**Product**
A bare AC servo motor for feed axes: 2 kW, 3000 rpm, 200 V class, with a 20-bit serial encoder and no brake.

**Who needs it and why**
The buyer supplies feed axes to a large machine-tool maker and renegotiates that contract every year. It needs a motor that drops into existing machines and can be repaired at the machine.

**Volume and maker**
- 6,000 a year.
- The maker has machining, presswork, winding and assembly. Its suppliers offer castings, forgings, profiles, sheet work, plastics, rubber, electronics and finishing.

**Performance**
- 6.37 N m continuous, 19.1 N m peak, 5000 rpm maximum.
- Amplifier: 200 V, 12.6 A rated, 37.8 A peak.
- Rotor inertia at most 6.5 kg cm².
- Shaft load: 600 N across at the middle of the key, 150 N lengthwise either way.
- Shaft bearings: 20,000 h at 3000 rpm under both loads.

**Fits existing machines**
- Flange 130 mm square; pilot 110 h7, 6 mm high; four 9 mm holes on a 145 mm circle for M8 bolts fitted from behind.
- Shaft 24 h6, ending 58 mm from the mounting face; key 8 x 7 x 40, its outer end 5 mm from the shaft tip; M8 thread in the end.
- Receptacles to MS3102A22-22P (power) and MS3102A20-29P (encoder), both on one side.
- Encoder supply 5 V, RS-485 data.

**Limits**
- At most 190 mm behind the mounting face.
- Receptacles at most 135 mm from the shaft axis; other sides within the flange.
- At most 9.5 kg.

**Environment**
- Rooms up to 40 °C, with coolant and oil mist.
- IP67, except at the shaft and at unmated receptacles.

**Service and variants**
- Encoder and power receptacle replaceable without removing the rotor.
- A later variant with a shaft seal must use the same main parts.

## Design

**1. What the loads ask**

- Continuous torque is 2000 W / 314 rad/s = 6.37 N m. The amplifier's 12.6 A therefore calls for at least 0.51 N m/A.
- The bearing centres lie 100 mm apart and the 600 N acts 43.5 mm outside the front one. The front bearing carries 600 x 143.5 / 100 = 861 N, the rear 261 N.

**2. Torque within the length and inertia limits**

I choose twelve tooth-wound coils facing ten poles. Each coil bridges one 9 mm tooth, and the turns stand less than 8 mm off the stack. A distributed winding would span a pole pitch of 26 mm (2π x 42 / 10) with crossing coils. With ends about 20 mm high, the motor would grow from 169.5 to some 194 mm, past the 190 mm limit.

The stator is 118 mm outside and 60 mm in the bore, with 171 sheets of 0.35 mm: a 59.85 mm stack. A 70 mm bore would shorten the stack, but at equal torque inertia grows with diameter squared, to well over 7 kg cm². The 60 mm bore gives an estimated 5.7.

Each coil has 40 turns of two parallel 0.75 mm wires. Two coils in series, and two such pairs in parallel, make a phase. With an estimated 0.71 mWb per warm pole:

- Flux linkage: 80 x 0.933 x 0.71 mWb = 0.053 Wb.
- Torque constant: 1.5 x 5 x 0.053 x √2 = 0.56 N m/A, so rated torque takes 11.4 A.
- Copper loss: 3 x 11.4² x 0.125 Ω = 49 W cold.

The magnets alone put 0.71 mWb / (9 x 59.85 mm²) = 1.3 T in a tooth. The teeth saturate at peak current, which uses up the spare tenth.

**3. A rotor that holds its magnets and runs smoothly**

Thirty NdFeB magnets sit on a ten-sided laminated core. At 5000 rpm each pulls outward with 0.0073 kg x 0.027 m x 524² = 54 N. Glue holds them, with 0.3 mm of aramid wound over them, leaving a 0.6 mm running gap.

Cogging repeats every 6° with 12 teeth and 10 poles. Three rows stepped by 2° spread it over that period.

**4. Housing: a profile, not a can**

A die-cast housing needs draft along its 111 mm. At 1° that is 1.9 mm a side, so a fin 2 mm thick at one end would be 5.9 mm thick at the other. An extrusion keeps the fins straight. In 6063 it weighs about 1.0 kg (3,400 mm² x 111 mm x 2.7 g/cm³); the same section in iron would add 1.7 kg and leave little or nothing under the 9.5 kg limit.

The 129 mm round body leaves 1.5 mm beside a 13 mm M8 bolt head on the 145 mm circle.

The stator is shrunk in with 0.2 mm interference. At 120 °C, 0.2 - 118 x 11.5e-6 x 100 = 0.064 mm remains. Over a 5.5 mm wall that holds several hundred N m, so no pin is needed, unless the tolerances, still to be set, use up that 0.064 mm.

**5. Shaft and bearings**

The front bearing, a 6206, locates the shaft. Its inner ring lies between collar and circlip, its outer ring between the flange's lip and a screwed retainer. The rear 6204 floats on a wave washer that presses with 130 N, since housing and shaft grow apart by 0.07 mm over 100 mm and 60 K.

With 280 N lengthwise, the front bearing's equivalent load is 0.56 x 861 + 2 x 280 = 1,042 N. At 19.5 kN rating, life is (19,500 / 1,042)³ = 6,550 million turns, or 36,000 h. A 6205 at 14 kN would reach about 13,500 h by the same working.

The C45 shaft is most stressed at the 23.2 mm undercut behind its output end. There 600 N x 26 mm gives 13 MPa in bending, and 19.1 N m gives 8 MPa in shear. Tripled for notches, they combine to √(39² + 3 x 24²) = 57 MPa; C45 endures over 200.

The flange has a 45 mm seat and the shaft a 30 mm land, sized for a 30 x 45 x 5 seal. Its lip would run at up to 7.9 m/s, so the land must be hardened and ground; the model asks for neither yet.

**6. An encoder that ignores the motor's movements**

A disc fixed straight to the shaft would sit 130 mm behind the locating bearing. Heat would shift it 130 x 11.5e-6 x 60 = 0.09 mm against a reading gap of 0.3 mm. The encoder therefore has its own two 12 x 21 x 5 bearings, and a 0.3 mm steel flexure stops its base from turning.

The hub grips a 9 mm, 1:10 taper. A disc of 1024 lines, interpolated 1024 times, gives 1,048,576 counts. Two further tracks make it absolute within a turn, so it goes on at any angle and stores its commutation zero.

A 3 mm plastic barrier separates it from the hot rear plate. I estimate 90 °C at the board, so its controller, driver and regulator, still to be chosen, must be 125 °C parts. Its plug and socket are rated to only 85 °C and need a hotter grade.

**7. Sealing and wiring**

O-rings close both housing spigots (0.37 mm squeeze on a 2 mm cord) and the barrier. Flat nitrile gaskets seal cover, power box and receptacles. Four M3 screws can't squeeze the wide cover gasket all over, so the barrier carries a narrow bead that does it along one line.

Three 2 mm² leads run from the connection board through a grommet into the power box. Loops there let the receptacle come out 25 mm for service. A fourth lead earths the housing, and four bare feet earth the box. Five thin wires join the encoder plug to its own receptacle in the cover's neck.

**8. How the pieces are made at 6,000 a year**

- Housing: extruded, sawn, bored, tapped. Only the bores, ends and holes need machining.
- Flange, rear plate, cover, power box, encoder base: die-cast A380 with draft and stock on machined faces.
- Laminations, over a million of each kind: progressive dies with interlocking pegs.
- Balance rings, retainer, flexure: stamped.
- Tooth insulators in PPS-GF40 and barrier in PBT-GF30: injection moulded.
- Shaft, encoder hub and spacer: turned; the shaft's journals and taper ground.
- Cover and box gaskets: die-cut. Connection and encoder boards: etched.
- Bought: bearings, magnets, O-rings, screws, receptacles, disc, lamp, sensor.

**9. Assembly and service**

1. Line the stator slots, fit insulators and pins, wind, solder the connection board, pot.
2. Shrink the stator into the housing at 160 °C; fit box and power receptacle.
3. Press the core onto the shaft; glue and wrap the magnets; balance.
4. Fit rear bearing, retainer, front bearing, circlip and flange.
5. Lower the rotor in; fit four M6 screws in front, then the rear plate with four more.
6. Fit barrier and encoder, plug in the harness, close the cover, teach the zero.

For service, the cover comes off and an M5 screw in the hub jacks the encoder off its taper.

**10. Check against the brief**

| Target | Verdict |
|---|---|
| 6.37 N m at 12.6 A, 40 °C room | 11.4 A estimated; torque and temperature to be tested |
| 19.1 N m at 37.8 A | to be tested; estimate 19.2, almost no margin; if it falls short, the stack needs more sheets |
| 5000 rpm on 200 V | to be tested; 170 V back-EMF warm, more when cold |
| Inertia 6.5 kg cm² | estimate 5.7; to be tested |
| Shaft loads | met; 57 MPa with notches, against over 200 |
| Bearings 20,000 h | 36,000 h fatigue life calculated at the front, the harder-loaded one; grease life in the warm motor to be tested |
| 20-bit encoder | resolution calculated; interpolation and accuracy to be tested |
| 190 mm length | met; 169.5 mm |
| 135 mm reach, sides within flange | met; 122.4 mm |
| 9.5 kg | met; about 8 kg: sheets 2.7, housing, shaft and castings 3, coils and resin 1, the rest 1.2 |
| IP67, coolant and oil | to be tested |
| Flange, shaft, receptacles | met; pilot 110 h7 x 6, holes 9 on 145, shaft 24 h6 x 58, key 8 x 7 x 40, shells 22 and 20 |
| Encoder supply and data | to be tested, once the board's chips are chosen |
| Service and seal variant | service met: encoder jacks off, power receptacle comes out 25 mm; seal waits for a hardened, ground land |
| 6,000 a year | processes suit it; winding, potting and assembly times to be worked out |

Trade-offs I accept, except the one still open:

- Cover screws take only 0.3 N m, or the ears bend.
- The hub screw takes only 1.2 N m, or the hub swells inside its bearings.
- The motor has no temperature sensor; the amplifier must protect it. This stays open until the buyer says whether his does.
- A vertical axis needs its own brake.

design.py (build123d, millimetres) builds the pieces and their assembly, and ends with product, the parts list, where each made piece names the folder of its shop programs. Its other words: bodies: what moves as one, the first standing still; joins: how the copies of a body hold; joints: a tree, each at 0 in the pose drawn; flexible: thin and springy; cables: drawn only; order: each copy with the way it comes from, and how far; show: about six seconds of the product at work; stands: false if it is held, hung or bolted down; mounted: what a wall, door or bench holds; in_place: wound, tied or threaded where it sits; yearly: how many are made in a year; spec: the ratings, loads, sizes and flows of such a product; drives: what moves each axis; tools: tool points with their payload. Part 1 of 2:

FILE: design.py
"""AC servo motor: 2 kW, 3000 rpm, 200 V class, 130 flange, 20-bit serial encoder, no brake."""

from math import asin, atan2, cos, degrees, hypot, radians, sin, tan

from build123d import *


# Lengths along the shaft, from the back of the cover
COVER_H, BARRIER_T, PLATE_T, HOUSING_L, FLANGE_T = 37.5, 3, 4, 111, 13
GASKET_T, GASKET_GAP = 1, 0.8  # every flat gasket is squeezed by a fifth
Z_BARRIER = COVER_H + GASKET_T
Z_PLATE = Z_BARRIER + BARRIER_T
Z_HOUSING = Z_PLATE + PLATE_T
Z_FACE = Z_HOUSING + HOUSING_L + FLANGE_T
STOCK = 0.5  # on the machined faces of die castings

# Housing
FRAME, SIDE_W, BODY_D = 130, 84, 129
HALF, WING = FRAME / 2, SIDE_W / 2
FIN_T, FIN_FIRST, FIN_PITCH, FINS = 2, 9.6, 7.2, 3
RIB_FROM, RIB_GROOVE_AT, RIB_GROOVE_W, RIB_GROOVE_DEPTH = 30.2, 35.2, 5.6, 1.2
REED_FIRST, REED_PITCH, REEDS, REED_R, REED_DEPTH = 51.4, 1.2, 11, 0.5, 0.3
MARK_AT, MARK_R, MARK_DEPTH = 61.4, 1.3, 0.8
BAND_W = 52  # flat band under the power box
TIE_X, TIE_Y, TIE_THREAD = 35.5, 58, 16
EXTRUDED_BORE, FRONT_SEAT_D, STATOR_D, REAR_SEAT_D = 114.5, 119, 118, 116
SPIGOT_L, SPIGOT_PLAY, SEAL_AT = 7, 0.06, 4.2
CORD, SEAL_GROOVE_W, SEAL_GROOVE_DEPTH = 2, 2.7, 1.6

# Front flange: pilot 110 h7, four holes of 9 on a 145 circle
CORNER_D, CORNER_BLEND, EAR_T, PAD_W, PAD_H = 165, 10, 7.5, 14, 3.5
PILOT_D, PILOT_H, MOUNT_PCD, MOUNT_HOLE = 110, 6, 145, 9
PILOT_WALL, FRONT_HUB_D, FRONT_FLOOR, BACK_HUB_D, BACK_FLOOR, FLANGE_RIB = 4.5, 54, 1.5, 71, -3, 3.5
OIL_SEAT_D, OIL_SEAT_DEPTH = 45, 5  # takes the optional 30 x 45 x 5 shaft seal; the standard motor has none
TIE_SINK, RETAINER_SEAT, FACE_FLOOR, FACE_LAND = 6.8, -4, -8.5, 3.3
RETAINER_D, RETAINER_BORE, RETAINER_T, RETAINER_PCD = 84, 53, 4, 73
RING_PROUD, SCREW_SEAL_T = 0.15, 1  # the outer ring stands out of its seat, so that the retainer clamps it

# Bearings (bore, outside, width)
FRONT_BEARING, REAR_BEARING, SMALL_BEARING = (30, 62, 16), (20, 47, 14), (12, 21, 5)
Z_FRONT_BEARING, Z_REAR_BEARING = Z_FACE - 18.5, Z_PLATE + 10.5
WAVE_H, WAVE_T, WAVES, WAVE_PRESS = 2.5, 0.5, 4, 0.2  # fitted height; it is drawn a little into its seat

# Rear plate
SPOT_D, SPOT_DEPTH, LOCK_WASHER_T = 11, 1, 1.6
REAR_HUB_D, REAR_RIM_BORE, REAR_RIB_H, RECESS_D, RECESS_DEPTH = 57, 106, 9.5, 47, 4

# Shaft: 24 h6 with a DIN 6885 A key
SHAFT_D, SHAFT_OUT, SHAFT_END_L = 24, 58, 51
KEY_W, KEY_H, KEY_L, KEY_DEPTH, KEY_BACK = 8, 7, 40, 4, 5
END_THREAD, TAIL_THREAD = 16, 10
COLLAR_D, CORE_SEAT_D, REAR_SHOULDER_D, TAIL_SHOULDER_D = 37, 34, 26, 14
TAIL_D, TAIL_L, TAIL_TAPER, TAIL_NECK = 9, 15, 1 / 10, 2.5
CLIP_GROOVE_D, CLIP_T, JOURNAL_OVER = 28.6, 1.5, 0.01  # DIN 471, ISO k5

# Stator
SHEET, SHEETS, TEETH = 0.35, 171, 12
STACK = SHEET * SHEETS
Z_STACK_TOP = Z_FACE - 32
Z_STACK = Z_STACK_TOP - STACK
STATOR_BORE, TOOTH_W, SHOE_BACK, YOKE, SLOT_MOUTH, SEAM_NOTCH_D = 60, 9, 32, 52, 3, 3
SHRINK = 0.2  # the housing goes on at 160 C; at 120 C it still grips by 0.065
HALF_PITCH = 180 / TEETH
LOCK_D, LOCK_H, LOCK_GRIP, STATOR_LOCK_R = 2, 0.2, 0.02, 55  # half-sheared pegs, by which the sheets of both cores lock into packs
PAPER_T, LINER_L = 0.25, 5  # paper lines each slot from end to end, and the skirts of the insulators reach into it
LINER_T, LINER_PLAY, LINER_CAP, LINER_DRAFT, TERMINAL_GRIP = 0.9, 0.05, 1.5, 1, 0.01
INNER_FLANGE, LINER_FLANGE, INNER_FLANGE_U, OUTER_FLANGE_U = 6, 9, 31.7, 52.7
TERMINAL_U, TERMINAL_V, TERMINAL_D, TERMINAL_L, TERMINAL_FOOT, TERMINAL_BOSS_D, TERMINAL_BOSS_H = 53, 5, 1.5, 10, 2, 4.2, 5.5
LINER_OUT, LINER_SLOPE = PAPER_T + LINER_PLAY, tan(radians(LINER_DRAFT))
LINER_IN = LINER_OUT + LINER_T + LINER_L * LINER_SLOPE
WIRE_D, COIL_GAP = 0.75, 1.55  # a lane of 3 stays between neighbouring coils, for a winding needle of 2.4
BOARD_T, STAR_BOARD_D, STAR_BOARD_BORE, TERMINAL_HOLE, LEAD_HOLE, INDEX_HOLE, INDEX_HOLE_R = 1.6, 112, 66, 1.8, 2, 3, 40
LEAD_ANGLE, LEAD_RADII, LEAD_D, LEAD_PITCH, LEAD_BEND, LOOP_BEND = 120, (49.5, 43, 36.5), 2.2, 3, 9, 7
Z_STAR_BOARD = Z_STACK - LINER_FLANGE - BOARD_T
RESIN_D, RESIN_BORE, RESIN_FRONT, RESIN_REAR, RESIN_STEP, GATE_STUB = 115.6, 61.2, 11.5, 14, 7.5, 0.2

# Rotor
POLES, ROWS, SKEW = 10, 3, 2
PACK_TURN, INDEX_D = 108, 3  # besides its skew each pack is turned three poles on, so that its pegs enter the holes of the last
CORE_FLAT, CORE_GRIP, CORE_HOLE_D, CORE_HOLE_R, PIP_W, PIP_H = 25.5, 0.08, 4, 21.3, 1.4, 0.5
MAGNET_W, MAGNET_L, MAGNET_D, WRAP_T = 15, 19.8, 58.2, 0.3
RING_D, RING_T, POCKET_R, POCKET_W, POCKET_L = 57, 2.5, 22.5, 5, 11  # a pocket full of putty corrects 6.7 g mm, half a ring 22

# Encoder cover and heat barrier
RIM_D, RIM_T, CUP_D, CUP_WALL, COVER_DRAFT = 88, 3, 72, 2.5, 0.9
COVER_FINS, COVER_FIN_TIP, COVER_FIN_ROOT, MIDDLE_FIN_ROOT = (9.6, 16.6, 23.5), 2, 3.1, 3.8
COVER_PCD, COVER_EAR_D, COVER_EAR_H = 90, 9.2, 7
NECK_W, NECK_END, NECK_SHOULDER, NECK_TOP_W, NECK_BEVEL_FROM, NECK_BLEND = 38, 63, 32.5, 35.6, 42, 1
COVER_SINK, NECK_BORE, NECK_END_WALL, NECK_INSIDE = 4, 29, 7.5, 31.4
FACE_RING_D, FACE_CORD, FACE_GROOVE_W, FACE_GROOVE_DEPTH = 72, 1.5, 2.1, 1.15
BEAD_W, BEAD_H, BEAD_FLANK = 1, GASKET_T - GASKET_GAP, 30  # the cover's gasket is squeezed only under this bead on the barrier
SLEEVE_D, SLEEVE_BORE, SLEEVE_L, SLEEVE_GRIP = 6, 3.2, 4, 0.04  # the flexure is clamped on steel, through the barrier

# Receptacles, MIL-DTL-5015 shells 22 and 20: flange, hole spacing, thread, rear shell
POWER_SHELL, SIGNAL_SHELL = (41.3, 31.75, 34.9, 31.5), (38, 29.4, 31.75, 28)
SHELL_FLANGE_T, SHELL_L, SHELL_BACK, CUP_L = 2.8, 19, 8, 6
Z_POWER, Z_SIGNAL = 72.5, 19
POWER_PIN_R, SIGNAL_PIN_R, SIGNAL_PINS = 7.5, 8.5, 11

# Power box, measured from its receptacle's axis and its foot
BOX_W, BOX_L, BOX_H, BOX_EAVE, BOX_DRAFT, BOX_BLEND = 46, 58.5, 34, 15.2, 0.85, 2
BOX_WINDOW, BOX_FLOOR, BOX_POST_R, BOX_BOSS_H, BOX_SCREW_PITCH = 38.2, 3, 3.3, 8, (14, 28.6)
BOX_SLOT_W, BOX_SLOT_L, GROMMET_D, Z_GROMMET, Z_EARTH, LUG_ARM, LUG_L = 18.4, 35.6, 16, 64, 82, 6, 6
LUG_T, EARTH_WASHER_T, SHELL_WASHER_T, GROMMET_GRIP = 0.8, 0.5, 0.4, 0.4
BOX_FOOT_D = 7  # four bare feet pass through the gasket: they set its squeeze and earth the box on the housing
X_BOX = -HALF - GASKET_GAP
X_POWER, X_SIGNAL = X_BOX - BOX_H - GASKET_GAP, -NECK_END - GASKET_GAP

# Encoder
FLEXURE_T, FLEXURE_W, FLEXURE_L, FLEXURE_BORE, FLEXURE_FIX, FLEXURE_HOLD = 0.3, 40, 50.4, 16, 28, 17
FLEXURE_ARM, FLEXURE_SPAN, FLEXURE_SLIT, FLEXURE_WEB, FIX_PAD, HOLD_PAD = 1, 34, 1.5, 25, 7, 6  # 80 N/mm across the shaft, 1700 N m/rad about it
BASE_D, BASE_PAD, BASE_T, BASE_LIP, BASE_HUB_D, SPACER_L = 48, 0.8, 3, 1, 25.8, 2
POST_R, POST_D, POST_ANGLE, DOWEL_D, DOWEL_L, DOWEL_IN, DOWEL_SPREAD = 20.7, 5.2, 90, 2, 6, 4, 30
TRACK_R, LAMP_PADS_R, LAMP_PITCH, LAMP_D, LAMP_L, LAMP_FLANGE, LAMP_LEG, SHELF_T = 14.5, 21.7, 2.54, 4.7, 5.5, 5.4, 3.5, 4.5
SENSOR_W, SENSOR_H, READ_GAP = 5, 0.9, 0.3  # 1024 lines lie 0.089 apart; the collimated beam blurs them by 0.02 across this gap
DISC_D, DISC_T, DISC_PLAY, DISC_SEAT_D, HUB_STEP, HUB_FLANGE_T, HUB_NOSE = 35, 1, 0.4, 22, 0.5, 1.5, 2.5
JACK_D = 5  # the hub's screw passes through this thread, in which an M5 screw lifts the encoder off its taper
BOND_PLAY = 0.03  # the thin rings of its bearings are bonded under preload, since a press would bind them
BOARD_BORE, SOCKET_X, SOCKET_PITCH, SOCKET_H, PLUG_OUT = 13, 15, 2, 6.6, 2
Z_BASE = Z_PLATE - SLEEVE_L - FLEXURE_T
BASE_SEAT = -BASE_PAD - BASE_LIP
BASE_END = BASE_SEAT - 2 * SMALL_BEARING[2] - SPACER_L
Z_DISC = Z_BASE + BASE_END - HUB_STEP - HUB_FLANGE_T - DISC_T
Z_BOARD = Z_DISC - READ_GAP - SENSOR_H - BOARD_T
Z_HUB, Z_HUB_TOP = Z_DISC + DISC_T - HUB_NOSE, Z_BASE + 0.8

# Metric threads: pitch, tap drill, clearance hole
THREADS = {2.5: (0.45, 2.05, 2.7), 3: (0.5, 2.5, 3.4), 4: (0.7, 3.3, 4.5), 5: (0.8, 4.2, 5.5), 6: (1, 5, 6.6), 8: (1.25, 6.8, 9)}
SHORT_THREAD, PLATE_THREAD, POST_THREAD = 5.5, 6, 5.2

UP, DOWN = (Align.CENTER, Align.CENTER, Align.MIN), (Align.CENTER, Align.CENTER, Align.MAX)


def polar(r, angle):
    return r * cos(radians(angle)), r * sin(radians(angle))


def turned_by(point, angle):
    return polar(hypot(*point[:2]), degrees(atan2(point[1], point[0])) + angle) + tuple(point[2:])


def ring_of(r, count, start=0):
    return [polar(r, start + 360 * k / count) for k in range(count)]


def square_of(a, b):
    return [(a / 2, b / 2), (-a / 2, b / 2), (-a / 2, -b / 2), (a / 2, -b / 2)]


TIE_SPOTS = [turned_by((TIE_X, TIE_Y), 90 * k) for k in range(4)]
MOUNT_SPOTS, RETAINER_SPOTS, COVER_SPOTS = (ring_of(d / 2, 4, 45) for d in (MOUNT_PCD, RETAINER_PCD, COVER_PCD))
FIX_SPOTS, HOLD_SPOTS, POST_SPOTS = ring_of(FLEXURE_FIX, 2, 90), ring_of(FLEXURE_HOLD, 2), ring_of(POST_R, 3, POST_ANGLE)
BOX_SPOTS = square_of(*BOX_SCREW_PITCH)
POWER_SPOTS, SIGNAL_SPOTS = (square_of(shell[1], shell[1]) for shell in (POWER_SHELL, SIGNAL_SHELL))
TOOTH_ANGLES = [HALF_PITCH * (2 * k + 1) for k in range(TEETH)]
TERMINALS = [(TERMINAL_U, side * TERMINAL_V) for side in (-1, 1)]  # start and finish of the coil on the tooth along +x
TERMINAL_SPOTS = [turned_by(spot, a) for a in TOOTH_ANGLES for spot in TERMINALS]
DOWEL_SPOTS = [polar(POST_R, side * DOWEL_SPREAD - 90) for side in (-1, 1)]
LEAD_SPOTS = [polar(r, LEAD_ANGLE) for r in LEAD_RADII]
SOCKET_SPOTS = [(SOCKET_X, SOCKET_PITCH * k) for k in range(-2, 3)]
LAMP_SPOTS = [(side * LAMP_PITCH / 2, -LAMP_PADS_R) for side in (-1, 1)]


def shape(points, plane=Plane.XY):
    """A closed outline through (x, y) corners; a third number rounds that corner."""
    with BuildSketch(plane) as sketch:
        with BuildLine():
            Polyline(*[p[:2] for p in points], close=True)
        make_face()
        for x, y, *radius in points:
            if radius:
                fillet(sketch.vertices().sort_by_distance((x, y, 0))[0], radius[0])
    return sketch.sketch


def section(points):
    """An (r, z) outline, to be revolved about Z."""
    return shape(points, Plane.XZ)


def drafted(sketch, height, draft, floor_radius=0):
    """A boss or pocket that narrows away from its sketch, with its far edges rounded."""
    with BuildPart() as boss:
        extrude(sketch, amount=height, taper=draft)
        if floor_radius:
            fillet(boss.faces().sort_by(Axis.Z)[-1 if height > 0 else 0].edges(), floor_radius)
    return boss.part


def turned(points):
    with BuildPart() as solid:
        revolve(section(points), Axis.Z)
    return solid.part


def pin(d, z_from, z_to, draft):
    """A drafted round boss or cored hole, d across at z_to and wider toward z_from."""
    wide = d / 2 + abs(z_to - z_from) * tan(radians(draft))
    return turned([(0, z_from), (wide, z_from), (d / 2, z_to), (0, z_to)])


def drill_depth(d, thread):
    return round(thread + (3 if d > 3 else 2) * THREADS[d][0], 1)


def tapped(d, thread, through=False, point=140):
    """A tapped hole down from z = 0 with its mouth chamfered; a blind one ends in the drill's point."""
    core, depth = THREADS[d][1] / 2, drill_depth(d, thread)
    end = [(0, -thread)] if through else [(core, -thread), (core, -depth), (0, -depth - core / tan(radians(point / 2)))]
    with BuildPart() as hole:
        revolve(section([(0, 0), (d / 2 + 0.25, 0), (d / 2, -0.25), (d / 2, -thread), *end]), Axis.Z)
    return hole.part


def corners_near(sketch, spots, within):
    return [v for v in sketch.vertices() if any(hypot(v.X - x, v.Y - y) < within for x, y in spots)]


# ---------------------------------------------------------------- housing


def housing_section():
    fin_places = [side * (FIN_FIRST + FIN_PITCH * k) for side in (-1, 1) for k in range(FINS)]
    rib_w = WING - RIB_FROM
    with BuildSketch() as profile:
        Circle(BODY_D / 2)
        for turn in (0, 90):
            with Locations(Rot(0, 0, turn)):
                with Locations(*[(side * (WING - rib_w / 2), 0) for side in (-1, 1)]):
                    RectangleRounded(rib_w, FRAME, 0.8)
                with Locations(*[(x, 0) for x in fin_places]):
                    RectangleRounded(FIN_T, FRAME, 0.5)
        with Locations((-HALF / 2, 0)):
            RectangleRounded(HALF, BAND_W, 0.8)
        roots = [v for v in profile.vertices() if abs(hypot(v.X, v.Y) - BODY_D / 2) < 0.01 and min(abs(v.X), abs(v.Y)) > FIN_FIRST + FIN_T]
        fillet(roots, 0.8)
        with PolarLocations(HALF, 4):
            with Locations((0, RIB_GROOVE_AT), (0, -RIB_GROOVE_AT)):
                RectangleRounded(2 * RIB_GROOVE_DEPTH, RIB_GROOVE_W, 0.8, mode=Mode.SUBTRACT)
        reeds = [turned_by((REED_FIRST + REED_PITCH * k, side * (WING + REED_R - REED_DEPTH)), 90 * n) for n in range(4) for side in (-1, 1) for k in range(REEDS)]
        with Locations(*[(x, y) for x, y in reeds if not (x < -MARK_AT + 3 and y < 0)]):
            Circle(REED_R, mode=Mode.SUBTRACT)
        with Locations((-MARK_AT, -WING - MARK_R + MARK_DEPTH)):
            Circle(MARK_R, mode=Mode.SUBTRACT)
        Circle(EXTRUDED_BORE / 2, mode=Mode.SUBTRACT)
    return profile.sketch


STATOR_STOP, STATOR_RELIEF = Z_STACK - Z_HOUSING, 2.5
HOUSING_BORE = [  # from the front: O-ring lead-in, spigot seat, stator seat with its relief and shoulder, rear seat
    (FRONT_SEAT_D / 2 + 0.5, HOUSING_L), (FRONT_SEAT_D / 2, HOUSING_L - 1.3), (FRONT_SEAT_D / 2, STATOR_STOP + STACK + 2.5),
    (STATOR_D / 2, STATOR_STOP + STACK + 1), (STATOR_D / 2, STATOR_STOP + STATOR_RELIEF), (STATOR_D / 2 + 0.5, STATOR_STOP + 1),
    (STATOR_D / 2 + 0.5, STATOR_STOP, 0.5), (REAR_SEAT_D / 2, STATOR_STOP), (REAR_SEAT_D / 2, 1.3), (REAR_SEAT_D / 2 + 0.5, 0)]
BAND_THREAD = 9.5  # runs through the wall


def make_housing():
    band = Plane(origin=(-HALF, 0, Z_POWER - Z_HOUSING), x_dir=(0, 0, 1), z_dir=(-1, 0, 0))
    with BuildPart() as housing:
        extrude(housing_section(), amount=HOUSING_L)
        revolve(section([(0, HOUSING_L), *HOUSING_BORE, (0, 0)]), Axis.Z, mode=Mode.SUBTRACT)
        with Locations(*[Pos(x, y, HOUSING_L) for x, y in TIE_SPOTS], *[Pos(x, y, 0) * Rot(180, 0, 0) for x, y in TIE_SPOTS]):
            add(tapped(6, TIE_THREAD), mode=Mode.SUBTRACT)
        with Locations(band):  # lead hole, box screws and earth screw
            with Locations((Z_GROMMET - Z_POWER, 0)):
                Cylinder(GROMMET_D / 2, 12, align=DOWN, mode=Mode.SUBTRACT)
            with Locations(*BOX_SPOTS, (Z_EARTH - Z_POWER, 0)):
                add(tapped(4, BAND_THREAD, through=True), mode=Mode.SUBTRACT)
    return housing.part


# ---------------------------------------------------------------- front flange (z = 0 on the mounting face)


def flange_outline():
    with BuildSketch() as outline:
        Rectangle(FRAME, FRAME)
        Circle(CORNER_D / 2, mode=Mode.INTERSECT)
        fillet(outline.vertices(), CORNER_BLEND)
    return outline.sketch


def corner_recess():
    """The room beside the housing in one corner, through which a mounting bolt is reached."""
    with BuildSketch() as recess:
        with Locations((WING, WING)):
            Rectangle(40, 40, align=(Align.MIN, Align.MIN))
        Circle(BODY_D / 2, mode=Mode.SUBTRACT)
        fillet(corners_near(recess, [(WING, WING)], 10), 2)
    return recess.sketch


def between_ribs(r_in, r_out, boss_d):
    """The quarter of a ring that lies between two retainer bosses and their ribs."""
    with BuildSketch() as room:
        Circle(r_out)
        Circle(r_in, mode=Mode.SUBTRACT)
        Rectangle(r_out, r_out, align=(Align.MIN, Align.MIN), mode=Mode.INTERSECT)
        with PolarLocations(RETAINER_PCD / 2, 2, angular_range=180):
            Circle(boss_d / 2, mode=Mode.SUBTRACT)
            Rectangle(r_out, FLANGE_RIB, mode=Mode.SUBTRACT)
            if r_in < (RETAINER_PCD - boss_d) / 2:
                Rectangle(RETAINER_PCD / 2, boss_d, align=(Align.MAX, Align.CENTER), mode=Mode.SUBTRACT)
        fillet([v for v in room.vertices() if abs(min(v.X, v.Y) - boss_d / 2) > 0.01 or max(v.X, v.Y) < r_in], 2)
    return room.sketch


def face_pocket():
    """A quarter of the groove round the pilot that cores out the mounting face."""
    edge, foot = HALF - FACE_LAND, PILOT_D / 2 + 1.2
    with BuildSketch() as pocket:
        Circle(BODY_D / 2 - FACE_LAND)
        Rectangle(2 * edge, SIDE_W - 2 * FACE_LAND)
        Rectangle(2 * TIE_X - 4, 2 * edge)
        with Locations((FLANGE_RIB / 2, FLANGE_RIB / 2)):
            Rectangle(FRAME, FRAME, align=(Align.MIN, Align.MIN), mode=Mode.INTERSECT)
        Circle(foot, mode=Mode.SUBTRACT)
        with Locations((TIE_X, TIE_Y)):
            Circle(7.7, mode=Mode.SUBTRACT)
        fillet(pocket.vertices(), 1.6)
    return pocket.sketch


BEARING_FLOOR = Z_FRONT_BEARING - Z_FACE
BEARING_LIP, RETAINER_FACE = BEARING_FLOOR + FRONT_BEARING[2], BEARING_FLOOR + RING_PROUD
SPIGOT_END, SPIGOT_BORE, OIL_FLOOR = -FLANGE_T - SPIGOT_L, PILOT_D / 2, PILOT_H - OIL_SEAT_DEPTH
FRONT_SPIGOT_R = (FRONT_SEAT_D - SPIGOT_PLAY) / 2
FLANGE_FRONT = [(PILOT_D / 2 - 0.5, PILOT_H), (PILOT_D / 2 - 0.008, PILOT_H - 0.5), (PILOT_D / 2 - 0.008, 0, 0.5)]
FLANGE_BACK = [(FRONT_SPIGOT_R - 0.5, SPIGOT_END), (FRONT_SPIGOT_R, SPIGOT_END + 0.5), (FRONT_SPIGOT_R, -FLANGE_T, 0.5)]
FLANGE_BORE = [  # from the back: retainer face, bearing seat, room for the circlip, shaft gap
    (SPIGOT_BORE, SPIGOT_END), (SPIGOT_BORE, RETAINER_FACE, 0.5), (FRONT_BEARING[1] / 2 + 0.6, RETAINER_FACE), (FRONT_BEARING[1] / 2, RETAINER_FACE + 0.6),
    (FRONT_BEARING[1] / 2, BEARING_LIP, 0.5), (25, BEARING_LIP), (25, BEARING_LIP + 2, 0.5), (15.3, BEARING_LIP + 2), (15.3, OIL_FLOOR + 1)]
OIL_SEAT = [(OIL_SEAT_D / 2 + 0.4, PILOT_H), (OIL_SEAT_D / 2, PILOT_H - 0.8), (OIL_SEAT_D / 2, OIL_FLOOR, 0.5), (FLANGE_BORE[-1][0], OIL_FLOOR)]


def flange_casting():
    top, back = PILOT_H + STOCK, -FLANGE_T - STOCK
    with BuildPart() as casting:
        add(drafted(Pos(0, 0, STOCK) * flange_outline(), back - STOCK, 1.3))
        with PolarLocations(0, 4):
            add(drafted(Pos(0, 0, back) * corner_recess(), -EAR_T - back, 2.5, 1.5), mode=Mode.SUBTRACT)
        with BuildSketch(Plane.XY.offset(-EAR_T + 1.5), mode=Mode.PRIVATE) as pad:
            RectangleRounded(PAD_W + 0.4, PAD_W + 0.4, 3)
        with Locations(*MOUNT_SPOTS):
            add(drafted(pad.sketch, -PAD_H - 1.5, 3, 0.6))
        add(pin(PILOT_D + 0.8, 0, top, 2))
        add(pin(FRONT_SEAT_D + 0.8, -FLANGE_T, SPIGOT_END - STOCK, 2))
        revolve(section([(0, SPIGOT_END - 1), (SPIGOT_BORE - 0.3, SPIGOT_END - 1), (SPIGOT_BORE - 0.6, BEARING_FLOOR - STOCK, 0.8), (FRONT_BEARING[1] / 2 - 0.25, BEARING_FLOOR - STOCK),
                         (FRONT_BEARING[1] / 2 - 0.95, BEARING_LIP - STOCK, 0.8), (24.6, BEARING_LIP - STOCK), (24.4, BEARING_LIP + 2 - STOCK, 0.8), (14.9, BEARING_LIP + 2 - STOCK), (14.6, OIL_FLOOR + STOCK),
                         (OIL_SEAT_D / 2 - 0.7, OIL_FLOOR + STOCK, 0.8), (OIL_SEAT_D / 2 - 0.3, top), (0, top)]), Axis.Z, mode=Mode.SUBTRACT)
        with PolarLocations(0, 4, start_angle=45):  # ribbed recesses in both faces
            add(drafted(Pos(0, 0, top) * between_ribs(FRONT_HUB_D / 2, PILOT_D / 2 - PILOT_WALL, 12), FRONT_FLOOR - top, 4.5, 1.2), mode=Mode.SUBTRACT)
            add(drafted(Pos(0, 0, BEARING_FLOOR - STOCK) * between_ribs(BACK_HUB_D / 2, SPIGOT_BORE - 1.6, 10), BACK_FLOOR - BEARING_FLOOR + STOCK, 2.6, 1.2), mode=Mode.SUBTRACT)
        with Locations(*TIE_SPOTS):
            add(pin(10.6, STOCK, -TIE_SINK, 3.6), mode=Mode.SUBTRACT)
        with PolarLocations(0, 4):
            add(drafted(Pos(0, 0, STOCK) * face_pocket(), FACE_FLOOR - STOCK, 3.2, 0.8), mode=Mode.SUBTRACT)
        with Locations(*RETAINER_SPOTS):
            add(pin(7.4, top, RETAINER_SEAT, 3.2), mode=Mode.SUBTRACT)
            add(pin(2.6, BEARING_FLOOR - STOCK, RETAINER_SEAT, 2.8), mode=Mode.SUBTRACT)
        with Locations(*MOUNT_SPOTS):
            add(pin(MOUNT_HOLE - 1.7, STOCK, -EAR_T - PAD_H, 3), mode=Mode.SUBTRACT)
    return casting.part


def seal_groove(spigot_r, z):
    r, half = spigot_r - SEAL_GROOVE_DEPTH, SEAL_GROOVE_W / 2
    return [(r, z - half), (spigot_r + 1, z - half), (spigot_r + 1, z + half), (r, z + half)]


def make_front_flange():
    with BuildPart() as flange:
        add(flange_casting())
        revolve(section([(0, PILOT_H), *FLANGE_FRONT, (90, 0), (90, 10), (0, 10)]), Axis.Z, mode=Mode.SUBTRACT)
        revolve(section([(0, SPIGOT_END), *FLANGE_BACK, (90, -FLANGE_T), (90, -25), (0, -25)]), Axis.Z, mode=Mode.SUBTRACT)
        revolve(section([(0, SPIGOT_END), *FLANGE_BORE, (0, OIL_FLOOR + 1)]), Axis.Z, mode=Mode.SUBTRACT)
        revolve(section([(0, PILOT_H), *OIL_SEAT, (0, OIL_FLOOR)]), Axis.Z, mode=Mode.SUBTRACT)
        revolve(section(seal_groove(FRONT_SPIGOT_R, -FLANGE_T - SEAL_AT)), Axis.Z, mode=Mode.SUBTRACT)
        for spots, d in ((MOUNT_SPOTS, MOUNT_HOLE), (TIE_SPOTS, THREADS[6][2]), (RETAINER_SPOTS, THREADS[4][2])):
            with Locations(*spots):
                Hole(d / 2, 2 * FLANGE_T)
    return flange.part


# ---------------------------------------------------------------- rear plate (z = 0 on its outer face)


def plate_outline():
    with BuildSketch() as outline:
        RectangleRounded(FRAME, SIDE_W, 1.5)
        RectangleRounded(SIDE_W, FRAME, 1.5)
        Circle(BODY_D / 2)
        fillet(corners_near(outline, square_of(SIDE_W, SIDE_W), 10), 1.5)
    return outline.sketch


REAR_SPIGOT_R, REAR_SPIGOT_END = (REAR_SEAT_D - SPIGOT_PLAY) / 2, PLATE_T + SPIGOT_L
WAVE_SEAT, REAR_HUB_H = Z_REAR_BEARING - Z_PLATE - WAVE_H, Z_REAR_BEARING - Z_PLATE + REAR_BEARING[2]
REAR_BORE_R = REAR_BEARING[1] / 2 + 0.01  # the outer ring floats
PLATE_SPIGOT = [(REAR_SPIGOT_R - 0.5, REAR_SPIGOT_END), (REAR_SPIGOT_R, REAR_SPIGOT_END - 0.5), (REAR_SPIGOT_R, PLATE_T, 0.5)]
PLATE_BORE = [(REAR_BORE_R + 0.6, REAR_HUB_H), (REAR_BORE_R, REAR_HUB_H - 0.6), (REAR_BORE_R, WAVE_SEAT, 0.5), (11, WAVE_SEAT), (11, RECESS_DEPTH - 1)]
PLATE_RECESS = [(RECESS_D / 2 + 0.5, 0), (RECESS_D / 2, 0.5), (RECESS_D / 2, RECESS_DEPTH, 0.5)]


def plate_casting():
    face, rim, top = PLATE_T + STOCK, REAR_RIM_BORE / 2, REAR_HUB_H + STOCK
    with BuildPart() as casting:
        add(drafted(Pos(0, 0, face) * plate_outline(), -face - STOCK, 2.2))
        revolve(section([(0, PLATE_T), (rim, PLATE_T), (rim, face), (0, face)]), Axis.Z, mode=Mode.SUBTRACT)
        revolve(section([(rim - 3, PLATE_T - 1), (rim - 3, PLATE_T), (rim - 0.5, PLATE_T, 1.5), (rim, REAR_SPIGOT_END + STOCK), (REAR_SPIGOT_R + 0.4, REAR_SPIGOT_END + STOCK), (REAR_SPIGOT_R + 0.7, PLATE_T - 1)]), Axis.Z)
        revolve(section([(0, PLATE_T - 1), (REAR_HUB_D / 2 + 3, PLATE_T - 1), (REAR_HUB_D / 2 + 3, PLATE_T), (REAR_HUB_D / 2 + 0.5, PLATE_T, 1.5), (REAR_HUB_D / 2, top), (0, top)]), Axis.Z)
        with BuildSketch(Plane.XY.offset(PLATE_T), mode=Mode.PRIVATE) as rib:
            with Locations(((REAR_HUB_D / 2 + rim) / 2, 0)):
                Rectangle(rim - REAR_HUB_D / 2 + 4, 3.8)
        with PolarLocations(0, 8):
            add(drafted(rib.sketch, REAR_RIB_H - PLATE_T - 1, 4))
        with Locations(*COVER_SPOTS, *FIX_SPOTS):
            add(pin(7, PLATE_T, REAR_RIB_H, 4))
        revolve(section([(0, top), (REAR_BORE_R - 0.25, top), (REAR_BORE_R - 0.95, WAVE_SEAT + STOCK, 0.8), (10.6, WAVE_SEAT + STOCK), (10.3, face),
                         (10.5, RECESS_DEPTH - STOCK), (RECESS_D / 2 - 0.7, RECESS_DEPTH - STOCK, 0.8), (RECESS_D / 2 - 0.3, -STOCK), (0, -STOCK)]), Axis.Z, mode=Mode.SUBTRACT)
    return casting.part


def make_rear_plate():
    with BuildPart() as plate:
        add(plate_casting())
        revolve(section([(0, RECESS_DEPTH), *PLATE_RECESS[::-1], (90, 0), (90, -2), (0, -2)]), Axis.Z, mode=Mode.SUBTRACT)
        revolve(section([(0, REAR_HUB_H), (40, REAR_HUB_H), (40, REAR_SPIGOT_END), *PLATE_SPIGOT, (90, PLATE_T), (90, 30), (0, 30)]), Axis.Z, mode=Mode.SUBTRACT)
        revolve(section([(0, REAR_HUB_H), *PLATE_BORE, (0, RECESS_DEPTH - 1)]), Axis.Z, mode=Mode.SUBTRACT)
        revolve(section(seal_groove(REAR_SPIGOT_R, PLATE_T + SEAL_AT)), Axis.Z, mode=Mode.SUBTRACT)
        with Locations(*[Pos(x, y, 0) * Rot(180, 0, 0) for x, y in TIE_SPOTS]):
            CounterBoreHole(THREADS[6][2] / 2, SPOT_D / 2, SPOT_DEPTH, PLATE_T + 1)
        with Locations(*[Pos(x, y, 0) * Rot(180, 0, 0) for x, y in COVER_SPOTS + FIX_SPOTS]):
            add(tapped(3, PLATE_THREAD), mode=Mode.SUBTRACT)
    return plate.part


# ---------------------------------------------------------------- encoder cover (z = 0 on its back)

COVER_LEAN = tan(radians(COVER_DRAFT))
NECK_FACE = Plane(origin=(-NECK_END, 0, Z_SIGNAL), x_dir=(0, 0, 1), z_dir=(-1, 0, 0))


def fin_gaps():
    """The gaps between the fins of one side, seen square on; the outer two open into the corners."""
    fins = [(-x, COVER_FIN_ROOT) for x in COVER_FINS[::-1]] + [(0, MIDDLE_FIN_ROOT)] + [(x, COVER_FIN_ROOT) for x in COVER_FINS]
    top = COVER_H - RIM_T
    return [[(a + COVER_FIN_TIP / 2, 0), (b - COVER_FIN_TIP / 2, 0), (b - wb / 2, top, 1.5), (a + wa / 2, top, 1.5)]
            for (a, wa), (b, wb) in zip([(-RIM_D, 2)] + fins, fins + [(RIM_D, 2)])]


def cover_room():
    top = COVER_H + STOCK
    with BuildSketch(Plane.XY.offset(top)) as mouth:
        Circle(CUP_D / 2 + top * COVER_LEAN - CUP_WALL + 0.1)
        Rectangle(NECK_END - NECK_END_WALL, NECK_INSIDE, align=(Align.MAX, Align.CENTER))
        fillet([v for v in mouth.vertices() if v.X < 0], 3)
    return drafted(mouth.sketch, CUP_WALL - top, 1.7, 1.5)


def neck_bore():
    return NECK_FACE * pin(NECK_BORE, 0, -NECK_END_WALL - 2, 3.2)


def cover_casting():
    top, gaps, half = COVER_H + STOCK, fin_gaps(), NECK_W / 2
    with BuildPart() as casting:
        add(pin(RIM_D - 2 * COVER_H * COVER_LEAN, top, 0, COVER_DRAFT))
        for turn in (0, 90, 180):
            for gap in gaps[1:-1]:
                extrude(Rot(0, 0, turn) * shape(gap, Plane.XZ.offset(CUP_D / 4)), amount=RIM_D, dir=turned_by((0, -1, 0), turn), mode=Mode.SUBTRACT)
        extrude(shape(gaps[0], Plane.XZ), amount=RIM_D, both=True, mode=Mode.SUBTRACT)
        with BuildPart(mode=Mode.PRIVATE) as corner:
            extrude(shape(gaps[-1], Plane.XZ), amount=RIM_D / 2 + 5, dir=(0, 1, 0))
            extrude(shape(gaps[-1], Plane.YZ), amount=RIM_D / 2 + 5, dir=(1, 0, 0), mode=Mode.INTERSECT)
        with PolarLocations(0, 2, start_angle=-90, angular_range=180):
            add(corner.part, mode=Mode.SUBTRACT)
        with BuildSketch(Plane.XY.offset(top), mode=Mode.PRIVATE) as cup:
            Circle(CUP_D / 2 + top * COVER_LEAN)
            Rectangle(NECK_END + 5, NECK_W + 2 * (top - NECK_SHOULDER) * COVER_LEAN, align=(Align.MAX, Align.CENTER))
            fillet([v for v in cup.vertices() if -NECK_END < v.X < 0], NECK_BLEND)
        add(drafted(cup.sketch, -top, COVER_DRAFT, 2))
        split(bisect_by=Plane.YZ.offset(-NECK_END), keep=Keep.TOP)
        for side in (-1, 1):
            bevel = [(side * half, NECK_SHOULDER), (side * (half + 2), NECK_SHOULDER), (side * (half + 2), top), (side * NECK_TOP_W / 2, top)]
            extrude(shape(bevel, Plane.YZ.offset(-NECK_BEVEL_FROM)), amount=NECK_END, dir=(-1, 0, 0), mode=Mode.SUBTRACT)
        with Locations(*COVER_SPOTS):
            add(pin(COVER_EAR_D - 0.5, top, COVER_H - COVER_EAR_H, 2))
            add(pin(5.8, COVER_H - COVER_EAR_H, COVER_H - COVER_EAR_H + COVER_SINK, 4.8), mode=Mode.SUBTRACT)
        add(cover_room(), mode=Mode.SUBTRACT)
        add(neck_bore(), mode=Mode.SUBTRACT)
    return casting.part


def make_encoder_cover():
    with BuildPart() as cover:
        add(cover_casting())
        split(bisect_by=Plane.XY.offset(COVER_H), keep=Keep.BOTTOM)
        with Locations(*COVER_SPOTS):
            Hole(THREADS[3][2] / 2, COVER_H + 1)
        with Locations(NECK_FACE):
            with Locations(*SIGNAL_SPOTS):
                add(tapped(3, SHORT_THREAD), mode=Mode.SUBTRACT)
    return cover.part


def cover_outline(ear_d):
    with BuildSketch() as outline:
        Circle(RIM_D / 2)
        with Locations(*COVER_SPOTS):
            Circle(ear_d / 2)
        Rectangle(NECK_END, NECK_TOP_W, align=(Align.MAX, Align.CENTER))
        fillet([v for v in outline.vertices() if v.Y], 1)
    return outline.sketch


def make_cover_gasket():
    with BuildPart() as gasket:
        extrude(cover_outline(COVER_EAR_D + 0.2), amount=GASKET_T)
        Hole(CUP_D / 2 - 1.5)
        with Locations(*COVER_SPOTS):
            Hole(1.6)
    return gasket.part


def bead_outline():
    """A closed band opposite the barrier's O-ring and along the middle of the neck's walls."""
    with BuildSketch() as band:
        for out, mode in ((BEAD_W / 2, Mode.ADD), (-BEAD_W / 2, Mode.SUBTRACT)):
            with BuildSketch(mode=mode) as edge:
                Circle((FACE_RING_D + FACE_CORD) / 2 + out)
                Rectangle(NECK_END - NECK_END_WALL / 2 + out, (NECK_INSIDE + NECK_TOP_W) / 2 + 2 * out, align=(Align.MAX, Align.CENTER))
                fillet([v for v in edge.vertices() if v.X < -RIM_D / 2], 3 + out)
                fillet([v for v in edge.vertices() if -RIM_D / 2 < v.X < 0], 3 - out)
    return band.sketch


def make_heat_barrier():
    dish, groove = BARRIER_T + RECESS_DEPTH - 0.3, (FACE_RING_D + FACE_CORD) / 2
    with BuildPart() as barrier:
        add(drafted(cover_outline(COVER_EAR_D), BARRIER_T, 1))
        add(drafted(bead_outline(), -BEAD_H, BEAD_FLANK))
        add(pin(RECESS_D - 0.25, BARRIER_T, dish, 1))  # dish, groove and the holes for the sleeves
        revolve(section([(0, 0), (21, 0), (20.8, dish - 2.5, 1), (8, dish - 2.5), (7.9, dish), (0, dish)]), Axis.Z, mode=Mode.SUBTRACT)
        revolve(section([(groove - FACE_GROOVE_W / 2 - 0.05, BARRIER_T), (groove - FACE_GROOVE_W / 2, BARRIER_T - FACE_GROOVE_DEPTH),
                         (groove + FACE_GROOVE_W / 2, BARRIER_T - FACE_GROOVE_DEPTH), (groove + FACE_GROOVE_W / 2 + 0.05, BARRIER_T)]), Axis.Z, mode=Mode.SUBTRACT)
        with Locations(*FIX_SPOTS):
            bore = (SLEEVE_D - SLEEVE_GRIP) / 2
            add(turned([(0, 0), (bore, 0), (bore, BARRIER_T - 0.5), (bore + 0.3, BARRIER_T), (0, BARRIER_T)]), mode=Mode.SUBTRACT)
        with Locations(*COVER_SPOTS):
            add(pin(THREADS[3][2], BARRIER_T, 0, 1), mode=Mode.SUBTRACT)
    return barrier.part


# ---------------------------------------------------------------- power box (z = 0 on its foot, x along the motor)

BOX_NOSE = BOX_L - BOX_W / 2


def box_outline():
    with BuildSketch() as outline:
        with Locations((BOX_NOSE - BOX_L / 2, 0)):
            RectangleRounded(BOX_L, BOX_W, 2.5)
    return outline.sketch


def box_room():
    top = BOX_H + STOCK
    with BuildSketch(Plane.XY.offset(top)) as mouth:
        Rectangle(BOX_WINDOW, BOX_WINDOW)
        post = BOX_WINDOW - POWER_SHELL[1] + 2 * BOX_POST_R
        with Locations(*square_of(BOX_WINDOW, BOX_WINDOW)):
            RectangleRounded(post, post, BOX_POST_R - 0.5, mode=Mode.SUBTRACT)
    with BuildSketch(Plane.XY.offset(BOX_FLOOR)) as slot:
        RectangleRounded(BOX_SLOT_L + 0.4, BOX_SLOT_W + 0.6, 3)
    with BuildPart() as room:
        add(drafted(mouth.sketch, BOX_FLOOR - top, 1.7))
        add(drafted(slot.sketch, -BOX_FLOOR, 3))
    return room.part


def box_roof(inset):
    """What lies above the sloped face, or above a ceiling that is set in from it."""
    slope = (BOX_NOSE - BOX_W / 2) / (BOX_H - BOX_EAVE)
    return shape([(BOX_W / 2 - slope - inset, BOX_H + 1), (BOX_NOSE + 2 * slope - inset, BOX_EAVE - 2), (BOX_NOSE + 5, BOX_EAVE - 2), (BOX_NOSE + 5, BOX_H + 1)], Plane.XZ)


def box_hollows():
    """Cored from the foot, under the slope and under the four screw bosses."""
    with BuildPart() as hollows:
        with BuildSketch():
            with Locations(((BOX_WINDOW / 2 + BOX_NOSE) / 2, 0)):
                RectangleRounded(BOX_NOSE - BOX_WINDOW / 2 - 6, BOX_W - 6, 2)
        extrude(amount=BOX_H - 6.5, taper=1.9)
        extrude(box_roof(4), amount=BOX_W, both=True, mode=Mode.SUBTRACT)
        with BuildSketch():
            with Locations(*square_of(POWER_SHELL[1] - 0.8, POWER_SHELL[1] - 0.8)):
                RectangleRounded(9, 9, 1.2)
        extrude(amount=BOX_H - BOX_BOSS_H, taper=1.8)
    return hollows.part


def box_casting():
    with BuildPart() as casting:
        add(drafted(box_outline(), BOX_H + STOCK, BOX_DRAFT))
        extrude(box_roof(0.5), amount=BOX_W, both=True, mode=Mode.SUBTRACT)
        roof = casting.faces().filter_by(lambda face: 0.3 < face.normal_at().Z < 0.9)[0]
        fillet(roof.edges().sort_by(Axis.Z)[:-1], BOX_BLEND)
        add(box_room(), mode=Mode.SUBTRACT)
        add(box_hollows(), mode=Mode.SUBTRACT)
        with Locations(*BOX_SPOTS):
            add(pin(BOX_FOOT_D - 0.3, 0, -GASKET_GAP - STOCK, 6))
    return casting.part


def make_power_box():
    with BuildPart() as box:
        add(box_casting())
        split(bisect_by=Plane.XY.offset(-GASKET_GAP), keep=Keep.TOP)
        split(bisect_by=Plane.XY.offset(BOX_H), keep=Keep.BOTTOM)
        with Locations(*[(x, y, BOX_FLOOR) for x, y in BOX_SPOTS]):
            Cylinder(THREADS[4][2] / 2, BOX_FLOOR + GASKET_GAP, align=DOWN, mode=Mode.SUBTRACT)
        with Locations(*[(x, y, BOX_H) for x, y in POWER_SPOTS]):
            add(tapped(3, SHORT_THREAD), mode=Mode.SUBTRACT)
    return box.part


def make_box_gasket():
    with BuildPart() as gasket:
        extrude(box_outline(), amount=GASKET_T)
        with BuildSketch():
            RectangleRounded(BOX_SLOT_L + 0.4, BOX_SLOT_W - 0.2, 3)
            with Locations(*BOX_SPOTS):
                Circle(BOX_FOOT_D / 2 + 0.15)
        extrude(amount=GASKET_T, mode=Mode.SUBTRACT)
    return gasket.part


# ---------------------------------------------------------------- stator


def slot_outline(lining=0):
    """One slot, lying along +x, or what a lining leaves of it."""
    back, yoke = SHOE_BACK + lining, YOKE - lining
    shoe = (back - SLOT_MOUTH / 2 * sin(radians(HALF_PITCH))) / cos(radians(HALF_PITCH))
    side = [(STATOR_BORE / 2 - 1, SLOT_MOUTH / 2), (shoe, SLOT_MOUTH / 2), *[turned_by((u, -TOOTH_W / 2 - lining, 0.3), HALF_PITCH) for u in (back, yoke)]]
    return [(x, -y, *r) for x, y, *r in side] + [(yoke / cos(radians(HALF_PITCH)), 0, 0.3)] + side[::-1]


SEAM_SPOTS = ring_of(STATOR_D / 2, TEETH // 2, HALF_PITCH)
STATOR_LOCKS = ring_of(STATOR_LOCK_R, TEETH // 2, 3 * HALF_PITCH)
INDEX_ANGLE = 180 - HALF_PITCH  # a seventh notch clocks the stack in the winder and on the mandrel that drops it into the housing
NOTCH_SPOTS = SEAM_SPOTS + [polar(STATOR_D / 2, INDEX_ANGLE)]


def interlocked(outline, spots):
    """A lamination with a peg above and a pit below at each spot."""
    with BuildPart() as sheet:
        extrude(outline, amount=SHEET)
        with Locations(*[(x, y, SHEET) for x, y in spots]):
            Cylinder((LOCK_D + LOCK_GRIP) / 2, LOCK_H, align=UP)
        with Locations(*spots):
            Cylinder(LOCK_D / 2, LOCK_H, align=UP, mode=Mode.SUBTRACT)
    return sheet.part


def make_stator_lamination():
    with BuildSketch() as outline:
        Circle((STATOR_D + SHRINK) / 2)
        Circle(STATOR_BORE / 2, mode=Mode.SUBTRACT)
        with PolarLocations(0, TEETH):
            add(shape(slot_outline()), mode=Mode.SUBTRACT)
        with Locations(*NOTCH_SPOTS):
            Circle(SEAM_NOTCH_D / 2, mode=Mode.SUBTRACT)
    return interlocked(outline.sketch, STATOR_LOCKS)


def make_slot_paper():
    with BuildPart() as paper:
        extrude(shape(slot_outline()[1:-1] + slot_outline(PAPER_T)[-2:0:-1]), amount=STACK, dir=(0, 0, 1))
    return paper.part


def beside(u):
    """How far a coil or insulator reaches to the side of its tooth, at u from the axis."""
    return u * tan(radians(HALF_PITCH)) - COIL_GAP


def tooth_plan(u_in, u_out):
    return [(u_in, -beside(u_in)), (u_out, -beside(u_out)), (u_out, beside(u_out)), (u_in, beside(u_in))]


def coil_room():
    """The channel of an insulator that the wire lies in."""
    wall, cap = TOOTH_W / 2 + LINER_IN, TOOTH_W / 2 + LINER_IN - (LINER_L + LINER_CAP) * LINER_SLOPE
    spread = (LINER_L + LINER_FLANGE) * LINER_SLOPE
    u_in, u_out = SHOE_BACK + LINER_IN, YOKE - LINER_IN
    with BuildPart() as room:
        extrude(shape([(u_in, -LINER_L), (u_out, -LINER_L), (u_out + spread, LINER_FLANGE), (u_in - spread, LINER_FLANGE)], Plane.XZ), amount=16, both=True)
        extrude(shape([(-wall, -LINER_L), (wall, -LINER_L), (cap, LINER_CAP, 1.5), (-cap, LINER_CAP, 1.5)], Plane.YZ), amount=STATOR_D, dir=(1, 0, 0), mode=Mode.SUBTRACT)
    return room.part


def make_tooth_insulator():
    """Its tooth points along +x; z = 0 is the end of the stack."""
    near = TOOTH_W / 2 + LINER_OUT
    far = near + LINER_L * LINER_SLOPE
    with BuildPart() as insulator:
        add(drafted(shape(tooth_plan(INNER_FLANGE_U, OUTER_FLANGE_U)), LINER_FLANGE, LINER_DRAFT))
        add(drafted(shape(tooth_plan(SHOE_BACK + LINER_OUT, YOKE - LINER_OUT)), -LINER_L, LINER_DRAFT))
        add(coil_room(), mode=Mode.SUBTRACT)
        extrude(shape([(-far, -LINER_L), (far, -LINER_L), (near, 0), (-near, 0)], Plane.YZ), amount=STATOR_D, dir=(1, 0, 0), mode=Mode.SUBTRACT)
        with Locations((SHOE_BACK, 0, INNER_FLANGE)):
            Box(6, 20, LINER_FLANGE, align=UP, mode=Mode.SUBTRACT)
        with BuildSketch(Plane.XY.offset(LINER_FLANGE), mode=Mode.PRIVATE) as wire_slot:
            Rectangle(8, TERMINAL_BOSS_D + 0.4)
        with Locations(*TERMINALS):
            add(drafted(wire_slot.sketch, TERMINAL_BOSS_H - LINER_FLANGE, 2), mode=Mode.SUBTRACT)
            add(pin(TERMINAL_BOSS_D - 0.2, 0, TERMINAL_BOSS_H, 1))
            bore = (TERMINAL_D - TERMINAL_GRIP) / 2
            add(turned([(0, TERMINAL_FOOT), (bore, TERMINAL_FOOT), (bore, TERMINAL_BOSS_H - 0.3), (bore + 0.2, TERMINAL_BOSS_H), (0, TERMINAL_BOSS_H)]), mode=Mode.SUBTRACT)
    return insulator.part


def make_terminal_pin():
    """Pointed, so that it leads itself into the connection board."""
    r = TERMINAL_D / 2
    return turned([(0, 0), (r - 0.2, 0), (r, 0.3), (r, TERMINAL_L - 1.2), (0.15, TERMINAL_L), (0, TERMINAL_L)])


def coil_body():
    """The turns on the tooth along +x, with both ends wrapped round their pins; z = 0 is the rear end of the stack."""
    inside = TOOTH_W / 2 + LINER_IN
    with BuildPart() as body:
        for u in (SHOE_BACK + LINER_IN, YOKE - LINER_IN):
            layers = beside(u) - inside
            with BuildSketch(Plane.YZ.offset(u)):
                with Locations((0, STACK / 2)):
                    RectangleRounded(2 * beside(u), STACK + 2 * (LINER_CAP + layers), 1.5 + layers)
        loft(ruled=True)
        with Locations(*[(u, v, -TERMINAL_BOSS_H - 0.2) for u, v in TERMINALS]):
            Cylinder(TERMINAL_D / 2 + WIRE_D, 4 * WIRE_D, align=DOWN)
            Box(4, WIRE_D, 2 * WIRE_D, align=(Align.MAX, Align.CENTER, Align.MAX))
    return body.part

def coil_section():
    """Both sides of the coil on the tooth along +x."""
    with BuildSketch() as sides:
        add(shape(tooth_plan(SHOE_BACK + LINER_IN, YOKE - LINER_IN)))
        Rectangle(STATOR_D, TOOTH_W + 2 * LINER_IN, mode=Mode.SUBTRACT)
    return sides.sketch


def make_coil():
    with BuildPart() as coil:
        add(coil_body())
        with BuildSketch(Plane.YZ):
            with Locations((0, STACK / 2)):
                RectangleRounded(TOOTH_W + 2 * LINER_IN, STACK + 2 * LINER_CAP, 1.5)
        extrude(amount=STATOR_D, mode=Mode.SUBTRACT)
        with Locations(*TERMINALS):
            Cylinder(TERMINAL_D / 2, LINER_FLANGE, align=DOWN, mode=Mode.SUBTRACT)
    return coil.part


INDEX_SPOT = polar(INDEX_HOLE_R, INDEX_ANGLE)  # the gripper's pin holds the board in line with the stack's index notch


def make_connection_board():
    with BuildPart() as board:
        Cylinder(STAR_BOARD_D / 2, BOARD_T, align=UP)
        Hole(STAR_BOARD_BORE / 2)
        for spots, d in ((TERMINAL_SPOTS, TERMINAL_HOLE), (LEAD_SPOTS, LEAD_HOLE), ([INDEX_SPOT], INDEX_HOLE)):
            with Locations(*spots):
                Hole(d / 2)
    return board.part


def make_encapsulation():
    """Resin round both winding ends and round the coils in their slots, stepped in front for the bearing retainer; z = 0 is the rear end of the stack."""
    outer, inner, board = RESIN_D / 2, RESIN_BORE / 2, Z_STAR_BOARD - Z_STACK
    with BuildPart() as tooth:
        add(coil_body())
        for u0, u1, height in ((INNER_FLANGE_U, SHOE_BACK + LINER_IN, INNER_FLANGE), (YOKE - LINER_IN, OUTER_FLANGE_U, LINER_FLANGE)):
            extrude(shape(tooth_plan(u0, u1), Plane.XY.offset(-height)), amount=STACK + 2 * height)
        with Locations(*[(u, v, STACK / 2) for u, v in TERMINALS]):
            Cylinder(TERMINAL_BOSS_D / 2 + GATE_STUB, STACK + 2 * (TERMINAL_BOSS_H + 0.1))
            Cylinder(TERMINAL_D / 2, STACK / 2 + TERMINAL_FOOT + TERMINAL_L, align=DOWN)
    mouth, web, step = SLOT_MOUTH / 2 - 0.05, COIL_GAP - 0.1, RETAINER_D / 2 + 1.5
    bar = [(STATOR_BORE / 2 + 0.1, mouth), (SHOE_BACK + 0.4, mouth), (SHOE_BACK + 0.7, web), (YOKE + 1.1, web)]
    with BuildPart() as resin:
        revolve(section([(inner, 0), (inner + 0.4, -RESIN_REAR), (outer - 2, -RESIN_REAR), (outer, 2 - RESIN_REAR), (outer, 0)]), Axis.Z)
        revolve(section([(inner, STACK), (outer, STACK), (outer, STACK + RESIN_FRONT, 1), (step + 1, STACK + RESIN_FRONT), (step, STACK + RESIN_STEP), (inner + 0.3, STACK + RESIN_STEP)]), Axis.Z)
        with PolarLocations(0, TEETH, start_angle=HALF_PITCH):
            add(tooth.part, mode=Mode.SUBTRACT)
        with BuildSketch():
            with PolarLocations(0, TEETH):
                add(shape([(x, -y) for x, y in bar] + bar[::-1]))
        extrude(amount=STACK)
        with BuildSketch(Plane.XY.offset(STACK / 2)):
            with PolarLocations(0, TEETH):
                add(shape(slot_outline(PAPER_T)[1:-1]))
            with PolarLocations(0, TEETH, start_angle=HALF_PITCH):
                add(coil_section(), mode=Mode.SUBTRACT)
        extrude(amount=STACK / 2 - LINER_L - LINER_PLAY, both=True)
        with BuildSketch(Plane.XY.offset(board)):
            Circle(STAR_BOARD_D / 2)
            Circle(STAR_BOARD_BORE / 2, mode=Mode.SUBTRACT)
        extrude(amount=BOARD_T, mode=Mode.SUBTRACT)
        with Locations(*[(x, y, board) for x, y in LEAD_SPOTS]):
            Cylinder(LEAD_D / 2 + 0.6, RESIN_REAR, align=DOWN, mode=Mode.SUBTRACT)
        with Locations(*[(x, y, STACK) for x, y in STATOR_LOCKS]):
            Cylinder(LOCK_D / 2 + 0.05, LOCK_H, align=UP, mode=Mode.SUBTRACT)
    return resin.part


# ---------------------------------------------------------------- rotor (shaft: z = 0 at the mounting face)

TAIL_END, TAIL_TOP, TAIL_SHOULDER = (Z_HUB_TOP + z - Z_FACE for z in (-TAIL_L, 0, TAIL_NECK))
REAR_SHOULDER, CORE_SHOULDER = Z_REAR_BEARING + REAR_BEARING[2] - Z_FACE, Z_STACK_TOP + RING_T - Z_FACE
CORE_START, END_SHOULDER = Z_STACK - RING_T - 2.5 - Z_FACE, SHAFT_OUT - SHAFT_END_L
END_R, SEAL_R = SHAFT_D / 2 - 0.003, FRONT_BEARING[0] / 2 - 0.03  # ISO h6; h11 under the optional seal
FRONT_R, REAR_R = ((bearing[0] + JOURNAL_OVER) / 2 for bearing in (FRONT_BEARING, REAR_BEARING))


def taper(depth):
    """The radius of the tail, and of the hub's bore, at this depth in the hub."""
    return (TAIL_D - depth * TAIL_TAPER) / 2


def relief(r, z, way):
    """DIN 509 E undercut at a shoulder; way is the side that its journal lies on."""
    return [(r, z + 2.5 * way), (r - 0.4, z + 1.1 * way), (r - 0.4, z, 0.5)]


SHAFT_FRONT = [  # from the tip to the collar
    (END_R - 1, SHAFT_OUT), (END_R, SHAFT_OUT - 1), *relief(END_R, END_SHOULDER, 1), (SEAL_R - 0.4, END_SHOULDER), (SEAL_R, END_SHOULDER - 1),
    (SEAL_R, BEARING_LIP + 0.8), (FRONT_R, BEARING_LIP + 0.4), *relief(FRONT_R, BEARING_FLOOR, 1), (COLLAR_D / 2 - 0.5, BEARING_FLOOR), (COLLAR_D / 2, BEARING_FLOOR - 0.5)]
TAIL_CONE = [(taper(TAIL_L - 0.3), TAIL_END + 0.3), (taper(0), TAIL_TOP)]
SHAFT_REAR = [  # from the tail to the collar
    (taper(TAIL_L) - 0.3, TAIL_END), *TAIL_CONE, *relief(taper(0), TAIL_SHOULDER, -1)[1:], (TAIL_SHOULDER_D / 2, TAIL_SHOULDER),
    (TAIL_SHOULDER_D / 2, Z_PLATE + RECESS_DEPTH + 1 - Z_FACE, 1), (REAR_R - 0.5, Z_PLATE + RECESS_DEPTH + 3.5 - Z_FACE), (REAR_R - 0.5, REAR_SHOULDER - REAR_BEARING[2] - 1.5, 1),
    (REAR_R, REAR_SHOULDER - REAR_BEARING[2] - 0.3), *relief(REAR_R, REAR_SHOULDER, -1), (REAR_SHOULDER_D / 2, REAR_SHOULDER), (REAR_SHOULDER_D / 2, CORE_START, 1),
    (CORE_SEAT_D / 2 - 0.5, CORE_START), (CORE_SEAT_D / 2, CORE_START + 1.5), (CORE_SEAT_D / 2, CORE_SHOULDER - 1.4), (CORE_SEAT_D / 2 - 0.4, CORE_SHOULDER - 0.7),
    (CORE_SEAT_D / 2 - 0.4, CORE_SHOULDER, 0.5), (COLLAR_D / 2, CORE_SHOULDER)]
KEY_AT, KEYWAY_L, KEYWAY_W = SHAFT_OUT - KEY_BACK - KEY_L / 2, KEY_L + 0.2, KEY_W - 0.03  # ISO P9
CLIP_GROOVE_W = CLIP_T + 0.1


def make_shaft():
    with BuildPart() as shaft:
        revolve(section([(0, SHAFT_OUT), *SHAFT_FRONT, *SHAFT_REAR[::-1], (0, TAIL_END)]), Axis.Z)
        revolve(section([(CLIP_GROOVE_D / 2, BEARING_LIP), (20, BEARING_LIP), (20, BEARING_LIP + CLIP_GROOVE_W), (CLIP_GROOVE_D / 2, BEARING_LIP + CLIP_GROOVE_W)]), Axis.Z, mode=Mode.SUBTRACT)
        with BuildSketch(Plane.XZ.offset(SHAFT_D / 2 - KEY_DEPTH)):
            with Locations((0, KEY_AT)):
                SlotOverall(KEYWAY_L, KEYWAY_W, rotation=90)
        extrude(amount=KEY_H, mode=Mode.SUBTRACT)
        with Locations((0, 0, SHAFT_OUT)):
            add(tapped(8, END_THREAD), mode=Mode.SUBTRACT)
        with Locations(Pos(0, 0, TAIL_END) * Rot(180, 0, 0)):
            add(tapped(4, TAIL_THREAD), mode=Mode.SUBTRACT)
    return shaft.part
